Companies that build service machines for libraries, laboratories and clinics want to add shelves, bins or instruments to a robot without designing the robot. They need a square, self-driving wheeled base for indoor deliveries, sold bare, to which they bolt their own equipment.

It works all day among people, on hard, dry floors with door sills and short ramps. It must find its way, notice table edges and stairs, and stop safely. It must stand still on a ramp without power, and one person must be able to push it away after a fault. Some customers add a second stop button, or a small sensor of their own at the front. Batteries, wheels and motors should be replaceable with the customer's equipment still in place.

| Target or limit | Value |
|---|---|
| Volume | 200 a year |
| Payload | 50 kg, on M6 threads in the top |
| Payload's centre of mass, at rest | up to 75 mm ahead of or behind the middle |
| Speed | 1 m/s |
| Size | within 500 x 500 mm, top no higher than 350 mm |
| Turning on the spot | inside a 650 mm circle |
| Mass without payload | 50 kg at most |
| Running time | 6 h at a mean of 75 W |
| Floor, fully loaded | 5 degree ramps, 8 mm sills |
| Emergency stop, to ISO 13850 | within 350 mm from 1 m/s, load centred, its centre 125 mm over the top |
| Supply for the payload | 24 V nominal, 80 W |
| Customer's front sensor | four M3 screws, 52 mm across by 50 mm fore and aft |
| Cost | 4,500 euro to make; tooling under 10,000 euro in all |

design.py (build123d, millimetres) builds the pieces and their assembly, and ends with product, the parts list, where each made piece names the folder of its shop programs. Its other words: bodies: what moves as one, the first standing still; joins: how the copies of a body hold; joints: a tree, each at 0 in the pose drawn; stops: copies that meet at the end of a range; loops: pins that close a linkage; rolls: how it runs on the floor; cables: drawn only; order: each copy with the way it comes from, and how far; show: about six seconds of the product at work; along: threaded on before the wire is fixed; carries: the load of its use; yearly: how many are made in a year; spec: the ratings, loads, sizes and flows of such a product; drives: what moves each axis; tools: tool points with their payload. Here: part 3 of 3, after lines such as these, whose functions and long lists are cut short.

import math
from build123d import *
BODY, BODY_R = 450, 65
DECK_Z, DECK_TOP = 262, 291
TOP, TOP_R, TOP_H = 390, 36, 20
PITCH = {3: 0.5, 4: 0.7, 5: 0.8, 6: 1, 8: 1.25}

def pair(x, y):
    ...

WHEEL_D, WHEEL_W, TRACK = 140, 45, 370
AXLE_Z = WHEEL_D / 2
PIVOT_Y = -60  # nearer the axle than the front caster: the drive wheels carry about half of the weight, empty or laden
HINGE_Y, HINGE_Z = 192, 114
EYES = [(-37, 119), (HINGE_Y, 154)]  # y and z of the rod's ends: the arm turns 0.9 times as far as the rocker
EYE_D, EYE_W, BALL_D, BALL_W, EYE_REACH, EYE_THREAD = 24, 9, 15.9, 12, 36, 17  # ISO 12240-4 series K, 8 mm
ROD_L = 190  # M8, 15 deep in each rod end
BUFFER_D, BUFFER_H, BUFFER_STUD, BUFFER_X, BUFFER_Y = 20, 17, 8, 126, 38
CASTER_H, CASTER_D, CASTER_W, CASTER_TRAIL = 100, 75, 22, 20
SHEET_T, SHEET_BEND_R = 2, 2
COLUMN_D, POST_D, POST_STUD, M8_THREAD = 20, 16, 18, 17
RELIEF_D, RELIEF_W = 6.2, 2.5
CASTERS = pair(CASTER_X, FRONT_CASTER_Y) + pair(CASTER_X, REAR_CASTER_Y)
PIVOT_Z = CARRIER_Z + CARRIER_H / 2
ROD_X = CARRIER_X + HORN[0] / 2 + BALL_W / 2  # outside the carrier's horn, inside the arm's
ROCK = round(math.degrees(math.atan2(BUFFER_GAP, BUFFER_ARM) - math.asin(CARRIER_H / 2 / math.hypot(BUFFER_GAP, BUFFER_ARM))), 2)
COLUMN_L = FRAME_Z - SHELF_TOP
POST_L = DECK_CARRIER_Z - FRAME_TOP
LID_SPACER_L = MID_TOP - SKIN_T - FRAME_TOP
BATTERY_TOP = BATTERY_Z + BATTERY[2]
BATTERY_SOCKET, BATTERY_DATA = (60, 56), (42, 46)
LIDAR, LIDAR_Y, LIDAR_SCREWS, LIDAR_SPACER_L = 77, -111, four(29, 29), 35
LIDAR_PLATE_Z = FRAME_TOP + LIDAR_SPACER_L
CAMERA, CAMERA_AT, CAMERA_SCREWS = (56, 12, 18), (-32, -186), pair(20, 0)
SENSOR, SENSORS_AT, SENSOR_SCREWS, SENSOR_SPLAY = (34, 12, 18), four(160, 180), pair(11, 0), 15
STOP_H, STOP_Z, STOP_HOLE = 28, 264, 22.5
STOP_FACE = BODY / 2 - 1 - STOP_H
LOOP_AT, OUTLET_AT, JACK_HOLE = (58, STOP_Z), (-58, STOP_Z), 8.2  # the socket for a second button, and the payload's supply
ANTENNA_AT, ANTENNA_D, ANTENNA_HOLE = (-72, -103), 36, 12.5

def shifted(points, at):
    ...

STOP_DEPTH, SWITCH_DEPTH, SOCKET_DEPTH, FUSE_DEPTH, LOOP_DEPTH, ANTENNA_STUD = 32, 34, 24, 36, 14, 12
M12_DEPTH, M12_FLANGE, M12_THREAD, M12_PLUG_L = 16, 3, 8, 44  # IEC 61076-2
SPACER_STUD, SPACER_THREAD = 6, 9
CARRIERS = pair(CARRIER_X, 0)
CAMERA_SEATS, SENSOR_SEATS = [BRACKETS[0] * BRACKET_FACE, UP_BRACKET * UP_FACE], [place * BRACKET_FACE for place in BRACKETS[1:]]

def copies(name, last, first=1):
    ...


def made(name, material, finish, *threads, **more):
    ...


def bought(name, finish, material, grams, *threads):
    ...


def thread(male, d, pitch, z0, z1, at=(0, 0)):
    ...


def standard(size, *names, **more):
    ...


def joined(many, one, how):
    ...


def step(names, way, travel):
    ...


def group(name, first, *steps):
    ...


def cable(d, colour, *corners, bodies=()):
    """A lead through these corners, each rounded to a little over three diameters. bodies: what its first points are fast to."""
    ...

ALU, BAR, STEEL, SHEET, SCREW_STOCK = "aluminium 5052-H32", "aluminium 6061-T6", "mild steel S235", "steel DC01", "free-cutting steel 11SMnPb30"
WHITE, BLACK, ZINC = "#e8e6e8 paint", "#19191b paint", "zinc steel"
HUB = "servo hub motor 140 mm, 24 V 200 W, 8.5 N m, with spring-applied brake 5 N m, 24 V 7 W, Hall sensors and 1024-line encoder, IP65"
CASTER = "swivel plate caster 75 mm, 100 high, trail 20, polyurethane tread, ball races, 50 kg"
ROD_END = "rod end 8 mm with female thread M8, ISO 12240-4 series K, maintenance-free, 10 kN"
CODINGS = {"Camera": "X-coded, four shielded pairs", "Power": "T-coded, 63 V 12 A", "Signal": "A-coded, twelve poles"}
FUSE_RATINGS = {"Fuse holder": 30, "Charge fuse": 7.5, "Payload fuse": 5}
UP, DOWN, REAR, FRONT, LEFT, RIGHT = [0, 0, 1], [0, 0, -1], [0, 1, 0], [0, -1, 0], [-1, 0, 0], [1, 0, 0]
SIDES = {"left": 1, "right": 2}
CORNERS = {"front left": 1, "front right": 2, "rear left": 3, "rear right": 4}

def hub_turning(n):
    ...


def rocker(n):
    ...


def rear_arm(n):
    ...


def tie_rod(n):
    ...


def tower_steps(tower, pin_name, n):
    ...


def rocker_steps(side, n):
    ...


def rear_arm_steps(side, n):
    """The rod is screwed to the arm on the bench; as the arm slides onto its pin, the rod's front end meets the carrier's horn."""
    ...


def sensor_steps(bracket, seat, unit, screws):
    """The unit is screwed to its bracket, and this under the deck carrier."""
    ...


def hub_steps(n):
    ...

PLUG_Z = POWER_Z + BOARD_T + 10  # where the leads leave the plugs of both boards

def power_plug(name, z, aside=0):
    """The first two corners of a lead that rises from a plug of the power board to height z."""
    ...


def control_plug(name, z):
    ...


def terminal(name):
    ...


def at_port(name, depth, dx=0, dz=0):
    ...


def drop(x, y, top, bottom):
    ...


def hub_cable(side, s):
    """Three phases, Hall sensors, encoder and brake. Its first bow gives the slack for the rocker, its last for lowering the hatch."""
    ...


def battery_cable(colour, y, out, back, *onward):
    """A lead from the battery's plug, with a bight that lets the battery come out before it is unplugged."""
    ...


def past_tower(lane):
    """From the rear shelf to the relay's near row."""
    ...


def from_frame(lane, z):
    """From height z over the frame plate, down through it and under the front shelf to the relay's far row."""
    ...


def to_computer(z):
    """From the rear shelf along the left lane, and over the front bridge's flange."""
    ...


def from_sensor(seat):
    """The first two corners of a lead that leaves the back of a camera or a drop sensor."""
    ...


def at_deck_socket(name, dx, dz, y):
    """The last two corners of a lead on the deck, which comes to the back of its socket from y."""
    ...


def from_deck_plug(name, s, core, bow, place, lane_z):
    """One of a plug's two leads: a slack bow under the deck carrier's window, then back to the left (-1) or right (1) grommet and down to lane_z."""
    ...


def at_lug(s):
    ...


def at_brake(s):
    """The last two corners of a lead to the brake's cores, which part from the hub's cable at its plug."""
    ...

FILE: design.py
# Supply rails, and what hangs on them:
#   25.6 V, 30 A fuse in the rear panel: battery, fuse, main switch, power board (4 mm2, red and black). The battery reports its charge,
#     current and temperature to the control board over CAN; at 10% the robot stops work, so that the rest is left for the brake release.
#   25.6 V drive rail, 20 A: power board, contactor, motor driver (4 mm2). The driver feeds each hub with 10 A, 30 A peak, and reads its encoder
#     over the hub's own cable; it switches the braking resistor, and takes its orders from the control board over CAN.
#   25.6 V, 5 A fuse: the three converters.
#   24 V, 2 A converter, which holds 24 V from 18 to 36 V: safety relay, contactor coil and both brakes, 20 W in all. Stop button, the socket for
#     a second button on the payload (bridged if there is none) and reset go to the safety relay. Its instant contact opens the driver's stop input,
#     and the driver, still supplied, ramps down at 2 m/s2; 0.6 s later its delayed contacts drop the contactor and the brakes' supply.
#     A signal contact tells the control board. The driver's brake output reaches both brakes through the release switch, set to RUN.
#   25.6 V, always live, 7.5 A fuse in the rear panel, on a 4 mm2 link from the battery's tag of the main fuse: charging and brake release.
#     Charging, 29.2 V 4 A: charge socket behind a diode, dock contacts behind a diode and a relay. The control board senses both, closes the relay
#     only on a live dock, and doesn't drive while the socket is live. No other socket takes the charger's plug.
#     Brake release, 2 A fuse and 5 ohm, which give 21.4 to 26 V: set to PUSH, the release switch lays both poles of the brakes on this supply, and
#     breaks the safety relay's, so that the drives are dead until reset. It stays set, and works after an emergency stop, with the main switch off
#     or the main fuse blown, and on the charger if the pack has cut out.
#   25.6 V, 5 A fuse in the rear panel, on a 4 mm2 link from the main switch: payload socket on the deck (1.5 mm2; plugs and socket bear 12 A).
#   12 V, 3 A converter: computer, which feeds the lidar and both depth cameras with 5 V over USB.
#   5 V, 3 A converter: control board (3.3 V on board) and the four drop sensors on its inputs.
# At the control board the two CAN leads end in three-way JST PH plugs, and the drop sensors' in three-way JST XH: neither fits the other's sockets.
# The leads are tied in bundles. Each lead to a hatch has a loop of 100 mm or more, so that the hatch is lowered by 80 and then unplugged.
CABLES = [
    battery_cable("red", 61, 175, 90, *drop(110, 90, 186, 143), (78, 112, 143), at_port("fuse", FUSE_DEPTH, 2, 5)),
    battery_cable("black", 51, 182, 97, (60, 97, 186), terminal("battery")),
    cable(3, "purple", *drop(*BATTERY_DATA, BATTERY_TOP + 8, 196), (105, 44, 196), (105, 22, 196), *control_plug("battery", 196)[::-1]),
    cable(4.5, "red", at_port("fuse", FUSE_DEPTH, -2, -4), (74, 141, 134), (45, 141, 132), at_port("switch", SWITCH_DEPTH, 3, -6)),
    cable(4.5, "red", at_port("switch", SWITCH_DEPTH, -1, 6), *drop(53, 129.5, 144, PLUG_Z), terminal("switch")),
    cable(4.5, "red", terminal("drive plus"), (50, 120, PLUG_Z), (50, 108, 127), (32, 106, 127)),  # to the contactor
    cable(4.5, "red", (32, 126, 127), (53, 123, 127), (53, 123, 84), (-15, 123, 84), (-15, 153, 84), (30, 153, 84), *drop(49, 131, 84, 67)),  # contactor to driver
    cable(4.5, "black", terminal("drive minus"), *drop(57, 111, PLUG_Z, 84), (-20, 115, 84), (-20, 85, 84), (30, 85, 84), *drop(49, 103, 84, 67)),  # to the driver
    hub_cable("left", -1), hub_cable("right", 1),
    *[cable(2.5, "blue", (-23, tag, 112), (-47, tag, 112), *drop(-49, y, 116, 67)) for tag, y in ((88, 114), (156, 119))],  # braking resistor
    cable(3, "purple", *control_plug("can", 203), (-90, 48, 203), *drop(-108, 75, 203, 118), *drop(-53, 106, 118, 67)),
    cable(4, "grey", *power_plug("control", 200), *control_plug("power", 200)[::-1]),  # 5 V, dock relay, and the volts of battery, socket and dock
    # Charging
    cable(4.5, "red", at_port("fuse", FUSE_DEPTH, 4, 3), (84, 141, 141), (84, 141, 112), at_port("charge fuse", FUSE_DEPTH, 4, -3)),
    cable(2.5, "red", *power_plug("charge", 199), *drop(66, 127, 199, 118), (72, 143, 118), at_port("charge fuse", FUSE_DEPTH, -3, 3)),
    cable(3.5, "black", *power_plug("socket", 198), *drop(-102, 92, 198, 124), (-75, 132, 115), (-57, 150, 115), at_port("charge", 13)),
    cable(2.5, "red", *power_plug("dock", 203, -2), *drop(-107, 86, 203, 113), *drop(-58, 116, 113, 75), (-48, 146, 75), (0, 150, 75), *at_lug(1)),
    cable(2.5, "black", *power_plug("dock", 194, 2), (-92, 112, 194), *drop(-100, 84, 194, 109), *drop(-64, 116, 109, 80), (-54, 146, 80), *at_lug(-1)),
    # Payload
    cable(4.5, "red", at_port("switch", SWITCH_DEPTH, -6, 2), (36, 141, 140), (17, 141, 117), at_port("payload fuse", FUSE_DEPTH, 3, 2)),
    cable(3, "red", *from_deck_plug("power", 1, 1, 24, 8, 201), (75, 160, 201), *drop(60, 130, 201, 111), (40, 145, 111), (11, 145, 111), at_port("payload fuse", FUSE_DEPTH, -3, -4)),
    cable(3, "black", *from_deck_plug("power", 1, -1, 24, 4, 196), (85, 155, 196), (75, 102, 190), (50, 102, PLUG_Z), terminal("battery")),  # in one ferrule with the battery's lead
    cable(5, "black", *at_deck_socket("power", 0, 0, 130)[::-1], (OUTLET_AT[0], 160, STOP_Z), (OUTLET_AT[0], STOP_FACE - M12_DEPTH, STOP_Z)),
    # Brakes
    cable(3, "red", *power_plug("release", 203), (-60, 104, 203), (-90, 116, 203), *drop(-112, 93, 202, 156), (-80, 115, 156), (-14, 140, 150), at_port("release", SWITCH_DEPTH, 0, 7)),
    cable(3, "white", at_port("release", SWITCH_DEPTH, -5, -6), (-19, 144, 132), *drop(-54, 123, 128, 92), *drop(-49, 132, 80, 67)),  # from the driver's brake output
    cable(3, "white", at_port("release", SWITCH_DEPTH, -7, 0), (-21, 147, 138), *drop(-60, 125, 130, 90), (-72, 150, 86), *at_brake(-1)),
    cable(3, "white", *at_brake(-1)[::-1], (-40, 174, 66), (40, 174, 66), *at_brake(1)),
    # Stop circuit
    cable(3, "orange", *power_plug("safety", 203), (100, 36, 203), (134, 24, 180), (134, -3, 180)),  # to the 24 V converter
    cable(3, "orange", (120, -53, 180), (120, -72, 180), (67, -78, 186), *from_frame(1, 186)),
    cable(3, "grey", *control_plug("stop", 203), (58, -50, 203), (63, -70, 190), *from_frame(0, 190)),
    cable(3, "yellow", *from_deck_plug("signal", 1, 1, 34, -2, 194), (123, 135, 194), (122, 100, 193), (122, 24, 194), (115, -98, 194), *from_frame(2, 194)),
    cable(3, "yellow", (5, STOP_FACE - STOP_DEPTH, STOP_Z - 4), (5, 150, STOP_Z - 4), *at_deck_socket("signal", -3, -4, 130)),
    cable(3, "yellow", (8, STOP_FACE - STOP_DEPTH, STOP_Z + 2), (8, 153, STOP_Z + 2), (LOOP_AT[0], 153, STOP_Z), (LOOP_AT[0], STOP_FACE - LOOP_DEPTH, STOP_Z)),
    cable(3, "orange", *drop(12, 106, 140, 156), *past_tower(0)),  # the contactor's coil
    cable(3, "blue", at_port("reset", SOCKET_DEPTH), (14, 150, 146), (34, 100, 151), *past_tower(1)),
    cable(3, "orange", at_port("release", SWITCH_DEPTH, 6, 4), (-8, 140, 146), (24, 112, 146), (36, 92, 146), *past_tower(2)),  # the safety relay's supply
    cable(3, "yellow", *drop(49, 117, 67, 73), (64, 118, 92), (64, 118, 128), *past_tower(3)),  # the driver's stop input and the brakes' supply
    # Computer and sensors
    cable(3.5, "black", *power_plug("computer", 198), *drop(-101, 77, 198, 148), *to_computer(148)),
    cable(5, "blue", at_port("network", SOCKET_DEPTH), (-72, 142, 142), *to_computer(142)),
    cable(4, "black", at_port("usb", SOCKET_DEPTH), (-43, 150, 138), *to_computer(136)),
    cable(3, "black", *control_plug("usb", 197), (28, -62, 197), (34, -104, 195), (76, -104, 190), (76, -119, 140), (62, -119, 140)),
    cable(3.5, "black", *drop(0, LIDAR_Y, LIDAR_PLATE_Z + SHEET_T, 193), (68, -110, 193), (70, -113, 160), (80, -127, 128), (62, -127, 128)),
    cable(3, "black", *drop(*ANTENNA_AT, LIDAR_PLATE_Z + SHEET_T - ANTENNA_STUD, 165), (-74, -119, 143), (-62, -119, 143)),
    *[cable(3.5, "black", *from_deck_plug("camera", -1, core, 30, 2 * core, 199 - 2 * core), (-124, 135, 199 - 2 * core), *drop(-115, 84 + 2 * core, 199 - 2 * core, 156 - 2 * core),
            (-88, 84, 156 - 2 * core), *to_computer(156 - 2 * core)) for core in (-1, 1)],
    *[cable(3.5, "black", *from_sensor(seat), (seat.position.X, -150, 272), (x, -110, 272), (x, y, 272), *at_deck_socket("camera", dx, 4, y))
      for seat, x, y, dx in zip(CAMERA_SEATS, (-66, -60), (136, 130), (2, -2))],
    # The drop sensors' cores come down in one lead, and fan out from plug to plug of the control board
    cable(4, "grey", *from_deck_plug("signal", 1, -1, 34, -6, 199), (122, 135, 199), (119, 100, 199), (119, 60, 200), (112, 10, 201), (100, -8, 199), *control_plug("rear right", 199)[::-1]),
    *[cable(2, "grey", *control_plug(a, 194), *control_plug(b, 194)[::-1]) for a, b in (("rear right", "front right"), ("front right", "front left"), ("front left", "rear left"))],
    *[cable(3, "grey", *from_sensor(seat), (1.8 * x, -115, 277), (x, -100, 277), (x, y, 277), *at_deck_socket("signal", dx, 4, y)) for seat, x, y, dx in zip(SENSOR_SEATS[:2], (-72, 66), (141, 130), (-1.5, 4.5))],
    *[cable(3, "grey", *from_sensor(seat), (s * 135, 149, 277), (34 + s * 40, 149, 277), *at_deck_socket("signal", dx, dz, 146)) for seat, s, dx, dz in zip(SENSOR_SEATS[2:], (-1, 1), (1.5, 4.5), (6, 0))],
]

product = {
    "name": "Square indoor delivery robot base, 50 kg payload",
    "yearly": 200,
    "pieces": {
        **made("Base plate", STEEL, BLACK), **made("Skirt", STEEL, BLACK), **made("Hatch", STEEL, BLACK), **made("Battery hatch", STEEL, BLACK),
        **made("Bridge", STEEL, ZINC), **made("Front bridge", STEEL, ZINC), **made("Frame plate", STEEL, ZINC), **made("Tower", BAR, "aluminium"),
        **made("Rear tower", BAR, "aluminium"), **made("Rear arm", BAR, "aluminium"), **made("Arm pin", "steel C45", "steel"),
        **made("Column", SCREW_STOCK, ZINC, thread(False, 8, PITCH[8], 0, M8_THREAD), thread(False, 8, PITCH[8], COLUMN_L, COLUMN_L - M8_THREAD)),
        **made("Post", SCREW_STOCK, "blackened steel", thread(True, 8, PITCH[8], -RELIEF_W, -POST_STUD), thread(False, 8, PITCH[8], POST_L, POST_L - M8_THREAD)),
        **made("Deck carrier", ALU, "black anodised aluminium"),
        **made("Carrier", BAR, "aluminium"), **made("Axle cap", BAR, "aluminium"), **made("Bush", "phosphor bronze", "bronze"),
        **made("Caster arm", STEEL, ZINC), **made("Pivot pin", "steel C45", "steel"), **made("Collar", SCREW_STOCK, ZINC), **made("Stop post", SCREW_STOCK, ZINC),
        **made("Battery tray", SHEET, ZINC), **made("Battery clamp", SHEET, ZINC), **made("Floor pad", "foam", "dark grey foam"), **made("Clamp pad", "foam", "dark grey foam"),
        **made("Lidar plate", ALU, "black anodised aluminium"), **made("Sensor bracket", SHEET, BLACK), **made("Stop bracket", SHEET, "#e0b814 paint"),
        **made("Camera bracket", SHEET, BLACK), **made("Socket bracket", SHEET, BLACK), **made("Relay bracket", STEEL, ZINC), **made("Port panel", SHEET, BLACK),
        **made("Contact block", "acetal (POM)", "black plastic"), **made("Dock contact", "brass C360", "nickel"),
        **made("Power board", "FR4", "green plastic"), **made("Control board", "FR4", "green plastic"),
        **made("Shell wall", ALU, WHITE), **made("Shell ledge", ALU, WHITE),
        **made("Mid wall", ALU, BLACK), **made("Notch liner", ALU, BLACK), **made("Mid lid", ALU, BLACK),
        **made("Deck wall", ALU, WHITE), **made("Deck lid", ALU, WHITE),
        **made("Top sheet", "ABS", "#2e2e33 plastic"), **made("Screw cup", BAR, "black anodised aluminium"),
        "Hub axle": bought(HUB, "steel", "steel", 120), "Hub stator": bought(HUB, "copper", "steel", 1150), "Hub encoder": bought(HUB, "green plastic", "FR4", 10),
        "Hub inner ring": bought(HUB, "steel", "steel", 17), "Hub outer ring": bought(HUB, "steel", "steel", 22), "Hub magnets": bought(HUB, "nickel", "steel", 240),
        "Hub drum": bought(HUB, "aluminium", "aluminium", 860), "Hub tyre": bought(HUB, "black rubber", "rubber", 220),
        "Hub brake": bought(HUB, "blackened steel", "steel", 420), "Hub brake disc": bought(HUB, "steel", "steel", 30),
        "Buffer": bought("polyurethane buffer 20 x 17 with M6 stud, 80 Shore A, 1100 N", "black rubber", "rubber PU", 14, thread(True, 6, PITCH[6], 0, -BUFFER_STUD)),
        "Rod end": bought(ROD_END, ZINC, "steel", 38, thread(False, 8, PITCH[8], EYE_REACH, EYE_REACH - EYE_THREAD)), "Rod ball": bought(ROD_END, "steel", "steel", 10),
        "Rod shim": bought("shim ring DIN 988 8 x 14 x 1, spring steel", "steel", "steel", 0.8),
        "Caster plate": bought(CASTER, ZINC, "steel", 170), "Caster fork": bought(CASTER, ZINC, "steel", 170), "Caster wheel": bought(CASTER, "dark grey plastic", "polyurethane", 110),
        "Battery": bought("LiFePO4 battery pack 25.6 V 20 Ah, 40 A, with protection board, thermistor and CAN gauge", "#24508c plastic", "ABS", 4800),
        "Motor driver": bought("two-channel hub servo driver 24 V, 15 A rated and 30 A peak each, with stop input, two brake outputs and CAN", "black anodised aluminium", "aluminium", 420),
        "Braking resistor": bought("braking resistor 5 ohm 50 W in aluminium housing", "#b89a48 paint", "aluminium", 32),
        "Computer": bought("fanless navigation computer 12 V 25 W with Wi-Fi", "dark grey paint", "aluminium", 750),
        "Contactor": bought("DC contactor 50 A, coil 24 V 2 W with suppressor", "black plastic", "PA6-GF30", 130),
        "Safety relay": bought("two-channel safety relay 24 V 4 W with instant and 0.6 s delayed contacts and manual reset, 22.5 x 100 x 120, for DIN rail", "#e0b814 plastic", "PA6", 235),
        "DIN rail": bought("slotted DIN rail TH35-7.5, 38 mm long", ZINC, "steel", 12), "End stop": bought("screw clamp end stop for DIN rail", "grey plastic", "PA6", 12),
        "Cable clip": bought("open push-in clip for a 7 mm cable", "black plastic", "PA6", 1), "Ring lug": bought("right-angled crimp ring lug M4", "nickel", "copper", 2),
        **{name: bought(f"panel fuse holder 12 mm with 6.3 x 32 fuse {amps} A 32 V", "black plastic", "PA6", 25, thread(True, 12, 1, 0, -14)) for name, amps in FUSE_RATINGS.items()},
        "Payload socket": bought(f"M12 panel socket, {CODINGS['Power']}", "nickel", "brass", 24, thread(True, 16, 1.5, 0, -10)),
        **{f"{name} socket": bought(f"M12 panel connector, {coding}", "nickel", "brass", 22, thread(True, 16, 1.5, 0, -10), thread(True, 12, 1, M12_FLANGE, M12_FLANGE + M12_THREAD))
           for name, coding in CODINGS.items()},
        **{f"{name} plug": bought(f"M12 cable plug, {coding}", "black plastic", "PA6", 20, thread(False, 12, 1, 0, M12_THREAD + 2)) for name, coding in CODINGS.items()},
        "Lock nut": bought("connector lock nut M16x1.5", "nickel", "brass", 5, thread(False, 16, 1.5, 0, 4)),
        "Converter": bought("DC-DC converter 18 to 36 V in, 24 V 2 A out, potted, 2 W loss", "black anodised aluminium", "aluminium", 70),
        "Lidar": bought("360 degree time-of-flight lidar, 30 m, USB 5 V 2 W", "black plastic", "PC", 190, *[thread(False, 3, PITCH[3], 0, 7, p) for p in LIDAR_SCREWS]),
        "Depth camera": bought("depth camera, USB 5 V 2 W", "black anodised aluminium", "aluminium", 35, *[thread(False, 3, PITCH[3], 0, 6, p) for p in CAMERA_SCREWS]),
        "Drop sensor": bought("time-of-flight distance sensor, 2 m, 250 Hz, switching output, 5 V 0.35 W", "black plastic", "PC", 10, *[thread(False, 3, PITCH[3], 0, 6, p) for p in SENSOR_SCREWS]),
        "Antenna": bought("Wi-Fi puck antenna with M12 stud", "black plastic", "ABS", 35, thread(True, 12, 1, 0, -ANTENNA_STUD)),
        "Stop button": bought("latching emergency stop button 22 mm, two NC contacts 24 V 3 A", "#c8201a plastic", "PA6", 45, thread(True, 22, 1, 0, -16)),
        "Main switch": bought("rotary battery switch 22 mm, 32 V 50 A", "black plastic", "PA6", 60, thread(True, 22, 1, 0, -16)),
        "Reset button": bought("push button 12 mm, 24 V 1 A", "#2a62c0 plastic", "PA6", 10, thread(True, 12, 1, 0, -14)),
        "Release switch": bought("rotary switch 22 mm, two latching positions, three changeover contacts 24 V 3 A", "white plastic", "PA6", 45, thread(True, 22, 1, 0, -16)),
        "Loop socket": bought("M8 panel socket, four poles, 24 V 3 A, with bridging plug", "nickel", "brass", 12, thread(True, 8, 1, 0, -10)),
        "Network socket": bought("RJ45 panel socket M22", "black plastic", "PA6", 20, thread(True, 22, 1, 0, -16)),
        "USB socket": bought("USB A panel socket M18", "black plastic", "PA6", 14, thread(True, 18, 1, 0, -16)),
        "Ring nut": bought("ring nut M22x1", "black plastic", "PA6", 2, thread(False, 22, 1, 0, 6)),
        "USB nut": bought("ring nut M18x1", "black plastic", "PA6", 1, thread(False, 18, 1, 0, 5)),
        "Lidar spacer": bought("hexagon spacer M3x35, male and female", "brass", "brass", 7, thread(True, 3, PITCH[3], 0, -SPACER_STUD), thread(False, 3, PITCH[3], LIDAR_SPACER_L, LIDAR_SPACER_L - SPACER_THREAD)),
        "Lid spacer": bought("hexagon spacer M4x40, male and female", "brass", "brass", 14, thread(True, 4, PITCH[4], 0, -SPACER_STUD), thread(False, 4, PITCH[4], LID_SPACER_L, LID_SPACER_L - SPACER_THREAD)),
        **{name: bought("rubber grommet for a 32 mm hole in 4 mm sheet", "black rubber", "rubber", 3) for name in ("Frame grommet", "Shelf grommet")},
        "Lid grommet": bought("rubber grommet for a 32 mm hole in 2 mm sheet", "black rubber", "rubber", 3),
        **standard("JACK 5.5x2.1", "Charge socket"), **standard("ISO4035 M8x1", "Socket nut"),
        **standard(f"ROD M8x{ROD_L}", "Tie rod"), **standard("ISO4035 M8", "Rod nut"), **standard("ISO4762 M8x25", "Rod screw"),
        **standard("ISO4035 M12x1", "Panel nut", "Antenna nut"), **standard("DIN137 M8", "Contact washer"), **standard("INSERT M6x12", "Payload insert", finish="nickel"),
        **standard("CLINCH M6", "Foot nut", "Tie nut", "Deck nut"), **standard("CLINCH M4", "Block nut"),
        **standard("STANDOFF M3x10", "Control standoff", "Power standoff"),
        **standard("ISO7380 M3x6", "Board screw", "Converter screw", "Camera screw", "Sensor screw", "Resistor screw", "Lidar screw", "Plate screw"),
        **standard("ISO7380 M4x6", "Tray screw", "Clip screw", "Driver screw", "Rail screw", "Shelf screw", "Bracket screw", "Clamp screw", "Panel screw", "Ledge screw", "Deck screw"),
        **standard("ISO7380 M4x8", "Relay screw"), **standard("ISO7380 M4x8", "Lid screw", finish="blackened steel"), **standard("ISO10642 M4x8", "Hatch screw"),
        **standard("ISO7380 M6x12", "Foot bolt", "Caster bolt", "Stop bolt"), **standard("ISO7380 M6x16", "Tower bolt", "Pivot bolt"),
        **standard("ISO7380 M6x20", "Top screw", finish="blackened steel"), **standard("ISO10642 M4x12", "Battery screw"),
        **standard("ISO4762 M4x12", "Block screw"), **standard("ISO4762 M4x8", "Terminal screw"), **standard("ISO4762 M6x20", "Cap screw", "Arm screw"),
        **standard("ISO4762 M6x70", "Tie bolt"), **standard("ISO4762 M8x16", "Column bolt", "Rear tower bolt", "Post bolt"),
    },
    "bodies": {
        "frame": ["Base plate-1"],
        **{f"{side} rocker": rocker(n) for side, n in SIDES.items()},
        **{f"{side} rear arm": rear_arm(n) for side, n in SIDES.items()},
        **{f"{side} tie rod": tie_rod(n) for side, n in SIDES.items()},
        **{f"{side} wheel": hub_turning(n) for side, n in SIDES.items()},
        **{f"{corner} fork": [f"Caster fork-{n}"] for corner, n in CORNERS.items()},
        **{f"{corner} caster": [f"Caster wheel-{n}"] for corner, n in CORNERS.items()},
    },

    "joins": [
        # MIG under each land, with the plate on 4 mm packers; the skirt goes on sprung open, and its own seam is closed last
        ["Skirt-1", "Base plate-1", "weld"],
        # TIG, dressed flush where it shows
        ["Shell wall-1", "Shell ledge-1", "weld"], ["Deck wall-1", "Deck lid-1", "weld"], ["Notch liner-1", "Mid wall-1", "weld"],
        *joined(["Mid wall-1", "Notch liner-1"], "Mid lid-1", "weld"),
        *joined(copies("Payload insert", 14), "Top sheet-1", "press"),
        *joined(copies("Foot nut", 4), "Bridge-1", "press"), *joined(copies("Foot nut", 6, 5) + copies("Tie nut", 2), "Front bridge-1", "press"),
        *[[f"{pin_name}-{n}", f"{tower}-{n}", "press"] for pin_name, tower in (("Pivot pin", "Tower"), ("Arm pin", "Rear tower")) for n in (1, 2)],
        *[join for n, lever in enumerate(copies("Carrier", 2) + copies("Rear arm", 2), 1) for join in joined(copies("Bush", 2 * n, 2 * n - 1), lever, "press")],
        *joined(copies("Deck nut", 8), "Deck carrier-1", "press"), *joined(copies("Block nut", 2), "Port panel-1", "press"),
        *joined(copies("Control standoff", 4), "Battery clamp-1", "press"), *joined(copies("Power standoff", 4), "Frame plate-1", "press"),
        ["Floor pad-1", "Battery tray-1", "glue"], ["Clamp pad-1", "Battery clamp-1", "glue"],
        ["End stop-1", "DIN rail-1", "clamp"],
    ],
    "joints": [
        *[{"name": f"{side} rocker", "type": "hinge", "on": "frame", "moves": f"{side} rocker", "at": [CARRIERS[n - 1][0], PIVOT_Y, PIVOT_Z], "axis": [1, 0, 0], "range": [-ROCK, ROCK]} for side, n in SIDES.items()],
        *[{"name": f"{side} rear arm", "type": "hinge", "on": "frame", "moves": f"{side} rear arm", "at": [CASTERS[n + 1][0], HINGE_Y, HINGE_Z], "axis": [1, 0, 0]} for side, n in SIDES.items()],
        *[{"name": f"{side} tie rod", "type": "hinge", "on": f"{side} rocker", "moves": f"{side} tie rod", "at": [(-1) ** n * ROD_X, *EYES[0]], "axis": [1, 0, 0]} for side, n in SIDES.items()],
        *[{"name": f"{side} wheel", "type": "hinge", "on": f"{side} rocker", "moves": f"{side} wheel", "at": [*pair(TRACK / 2, 0)[n - 1], AXLE_Z], "axis": [1, 0, 0]} for side, n in SIDES.items()],
        *[{"name": f"{corner} swivel", "type": "hinge", "on": corner.split()[1] + (" rocker" if "front" in corner else " rear arm"), "moves": f"{corner} fork", "at": [*CASTERS[n - 1], CASTER_H - 12], "axis": UP} for corner, n in CORNERS.items()],
        *[{"name": f"{corner} caster", "type": "hinge", "on": f"{corner} fork", "moves": f"{corner} caster", "at": [*shifted(CASTERS, (0, CASTER_TRAIL))[n - 1], CASTER_D / 2], "axis": [1, 0, 0]} for corner, n in CORNERS.items()],
    ],
    "loops": [{"between": [f"{side} tie rod", f"{side} rear arm"], "at": [(-1) ** n * ROD_X, *EYES[1]], "axis": [1, 0, 0]} for side, n in SIDES.items()],
    "stops": [
        *[{"joint": f"{side} rocker", "at": -ROCK, "between": [f"Carrier-{n}", f"Buffer-{n}"]} for side, n in SIDES.items()],
        *[{"joint": f"{side} rocker", "at": ROCK, "between": [f"Carrier-{n}", f"Buffer-{n + 2}"]} for side, n in SIDES.items()],
    ],
    # Direct drive: 0.85 N m/A, 10 A rated and 30 A peak; 225 rpm, of which 136 give 1 m/s.
    # The brakes close whenever their supply fails, and hold with 143 N; 93 kg on a 5 degree ramp pull with 80 N.
    # A stop at 2 m/s2 takes 270 from 1 m/s, with the payload's centre up to 150 over the top plate; up to 300, or up to 40 ahead of the middle, the driver is set
    # to 0.8 m/s and 1.5 m/s2. The control board holds it to 0.5 m/s and 1 m/s2 down a ramp, which its inertial sensor tells, and to 0.3 m/s backward.
    "drives": [{"joint": f"{side} wheel", "by": [f"Hub stator-{n}", f"Hub magnets-{n}"], "rated": 8.5, "peak": 25.5, "speed": 1350, "brake": True} for side, n in SIDES.items()],
    "rolls": {"along": FRONT, "wheels": [*[[f"{side} wheel", f"Hub tyre-{n}"] for side, n in SIDES.items()], *[[f"{corner} caster", f"Caster wheel-{n}"] for corner, n in CORNERS.items()]]},
    "tools": [{"on": "Top sheet-1", "at": [0, 0, DECK_TOP + TOP_H], "payload_kg": 50}],
    "carries": [{"on": ["Top sheet-1"], "newtons": 490}],
    "cables": CABLES,
    # Screws in metal get a medium threadlocker. Cap screws take 4 N m, arm screws 6, tower bolts 8, posts 12, M8 bolts 15, rod screws 20. Pins and bushes are greased
    # with lithium grease; a dab on its rim keeps each shim in its seat. The tie rods are set to length on two pegs and locked.
    # In service, battery, hubs, casters, motor driver and safety relay come out from below, and three fuses from the rear panel.
    # The deck comes off after its three plugs, and then the mid cover, whose grommets let the plugs pass. The hub's cable is pushed into its clip,
    # and pulled from it, through the battery's opening.
    "order": [
        {"put": ["Base plate-1"]}, step("Skirt-1", DOWN, 40),
        step(copies("Cable clip", 2) + copies("Buffer", 2), UP, 40), step(copies("Clip screw", 2), UP, 45),
        *tower_steps("Tower", "Pivot pin", 1), *tower_steps("Tower", "Pivot pin", 2), step(copies("Tower bolt", 4), DOWN, 25),
        group("front bridge", "Front bridge-1", step(copies("Foot nut", 6, 5), UP, 10), step(copies("Tie nut", 2), FRONT, 10), step(copies("Column", 2), UP, 10), step(copies("Column bolt", 2), DOWN, 90)),
        step("@front bridge", UP, 140), step(copies("Tie bolt", 2), REAR, 80),
        *rocker_steps("left", 1), *rocker_steps("right", 2),
        group("rear bridge", "Bridge-1", step(copies("Foot nut", 4), UP, 10), *tower_steps("Rear tower", "Arm pin", 1), *tower_steps("Rear tower", "Arm pin", 2),
              step(copies("Rear tower bolt", 4), DOWN, 90)),
        {"put": ["@rear bridge"], "path": [[0, 2, 0], [0, 0, 170]]}, step(copies("Foot bolt", 6), DOWN, 20), step(copies("Shelf grommet", 2), UP, 20),
        *rear_arm_steps("left", 1), *rear_arm_steps("right", 2),
        step(["Computer-1", "Contactor-1", "Braking resistor-1"], UP, 70), step(copies("Shelf screw", 6) + copies("Resistor screw", 2), UP, 70),
        group("dock block", "Contact block-1", step(copies("Contact washer", 2), REAR, 15), step(copies("Dock contact", 2), REAR, 25), step(copies("Ring lug", 2), FRONT, 10), step(copies("Terminal screw", 2), FRONT, 25)),
        group("panel", "Port panel-1", step(copies("Block nut", 2), FRONT, 10), step("@dock block", REAR, 45), step(copies("Block screw", 2), REAR, 40),
              step([*[f"{name}-1" for name in FUSE_RATINGS], "Main switch-1", "Release switch-1", "Network socket-1", "USB socket-1", "Reset button-1", "Charge socket-1"], REAR, 70),
              step([*copies("Ring nut", 3), "USB nut-1", *copies("Panel nut", 4), "Socket nut-1"], FRONT, 40)),
        step("@panel", REAR, 80), step(copies("Panel screw", 4), REAR, 45),
        group("frame plate", "Frame plate-1", step(copies("Power standoff", 4), DOWN, 15), step(copies("Frame grommet", 5), UP, 15),
              step(copies("Stop post", 2), DOWN, 10), step(copies("Stop bolt", 2), UP, 15), step(copies("Buffer", 4, 3), DOWN, 15)),
        step("@frame plate", UP, 60), step(copies("Tower bolt", 8, 5) + copies("Rear tower bolt", 6, 5), UP, 25), step(copies("Post", 4), UP, 25),
        *hub_steps(1), *hub_steps(2),
        group("front hatch", "Hatch-1", step("Relay bracket-1", UP, 10), step(copies("Relay screw", 2), UP, 45), step("DIN rail-1", RIGHT, 15), step(copies("Rail screw", 2), RIGHT, 20),
              step("Safety relay-1", UP, 45), step("End stop-1", UP, 25)),
        group("rear hatch", "Hatch-2", step("Motor driver-1", UP, 10), step(copies("Driver screw", 4), UP, 45)),
        step("@front hatch", DOWN, 80), step("@rear hatch", DOWN, 80), step(copies("Hatch screw", 8), DOWN, 15),
        group("clamp", "Battery clamp-1", step(copies("Control standoff", 4), DOWN, 15), step("Clamp pad-1", DOWN, 10)),
        step("@clamp", UP, 130), step(copies("Clamp screw", 4), UP, 25),
        step(["Control board-1", "Power board-1", "Converter-1"], UP, 120), step(copies("Board screw", 8) + copies("Converter screw", 2), UP, 30),
        group("battery", "Battery hatch-1", step("Battery tray-1", UP, 10), step(copies("Tray screw", 4), UP, 30), step("Floor pad-1", UP, 30), step("Battery-1", UP, 30)),
        step("@battery", DOWN, 160), step(copies("Battery screw", 4), DOWN, 20),
        step(copies("Lidar spacer", 4) + copies("Lid spacer", 4), UP, 50),
        group("lidar", "Lidar plate-1", step(["Lidar-1", "Antenna-1"], UP, 20), step([*copies("Lidar screw", 4), "Antenna nut-1"], DOWN, 20)),
        step("@lidar", UP, 90), step(copies("Plate screw", 4), UP, 50),
        group("shell", "Shell ledge-1", step("Shell wall-1", DOWN, 10)), step("@shell", UP, 240), step(copies("Ledge screw", 8), UP, 20),
        group("mid cover", "Mid lid-1", step("Notch liner-1", DOWN, 10), step("Mid wall-1", DOWN, 45), step(copies("Lid grommet", 2), UP, 20)),
        step("@mid cover", UP, 120), step(copies("Lid screw", 4), UP, 20),
        group("deck carrier", "Deck carrier-1", step(copies("Deck nut", 8), DOWN, 10),
              *sensor_steps("Sensor bracket-1", CAMERA_SEATS[0], "Depth camera-1", copies("Camera screw", 2)),
              *sensor_steps("Camera bracket-1", CAMERA_SEATS[1], "Depth camera-2", copies("Camera screw", 4, 3)),
              *[s for n, seat in enumerate(SENSOR_SEATS, 1) for s in sensor_steps(f"Sensor bracket-{n + 1}", seat, f"Drop sensor-{n}", copies("Sensor screw", 2 * n, 2 * n - 1))],
              step(["Stop bracket-1", "Socket bracket-1"], DOWN, 10), step(copies("Bracket screw", 16), DOWN, 45),
              step(["Stop button-1", "Loop socket-1", "Payload socket-1"], REAR, 40), step(["Ring nut-4", "Socket nut-2", "Lock nut-4"], FRONT, 40),
              step([f"{name} socket-1" for name in CODINGS], FRONT, 25), step(copies("Lock nut", 3), REAR, 25)),
        step("@deck carrier", UP, 45), step(copies("Post bolt", 4), UP, 25), step([f"{name} plug-1" for name in CODINGS], FRONT, 15),
        group("deck", "Deck lid-1", step("Deck wall-1", DOWN, 10)), step("@deck", UP, 45), step(copies("Deck screw", 4), UP, 15),
        group("top plate", "Top sheet-1", step(copies("Payload insert", 14) + copies("Screw cup", 8), UP, 25)),
        step("@top plate", UP, 15), step(copies("Top screw", 8), UP, 40),
    ],
    "show": [
        {"move": {"roll": 700}, "seconds": 3},
        {"move": {"roll": 620, **{f"{corner} swivel": 180 for corner in CORNERS}}, "seconds": 0.8},
        {"move": {"roll": 0}, "seconds": 2},
    ],
    "spec": {"size": [BODY, BODY, DECK_TOP + TOP_H], "grams": 43000, "volts": 25.6, "watts": 75, "run_hours": 6,
             "loads": [{"on": "Top sheet-1", "newtons": 150, "way": FRONT}]},  # the payload in the hardest stop that the tyres give, 3 m/s2
}
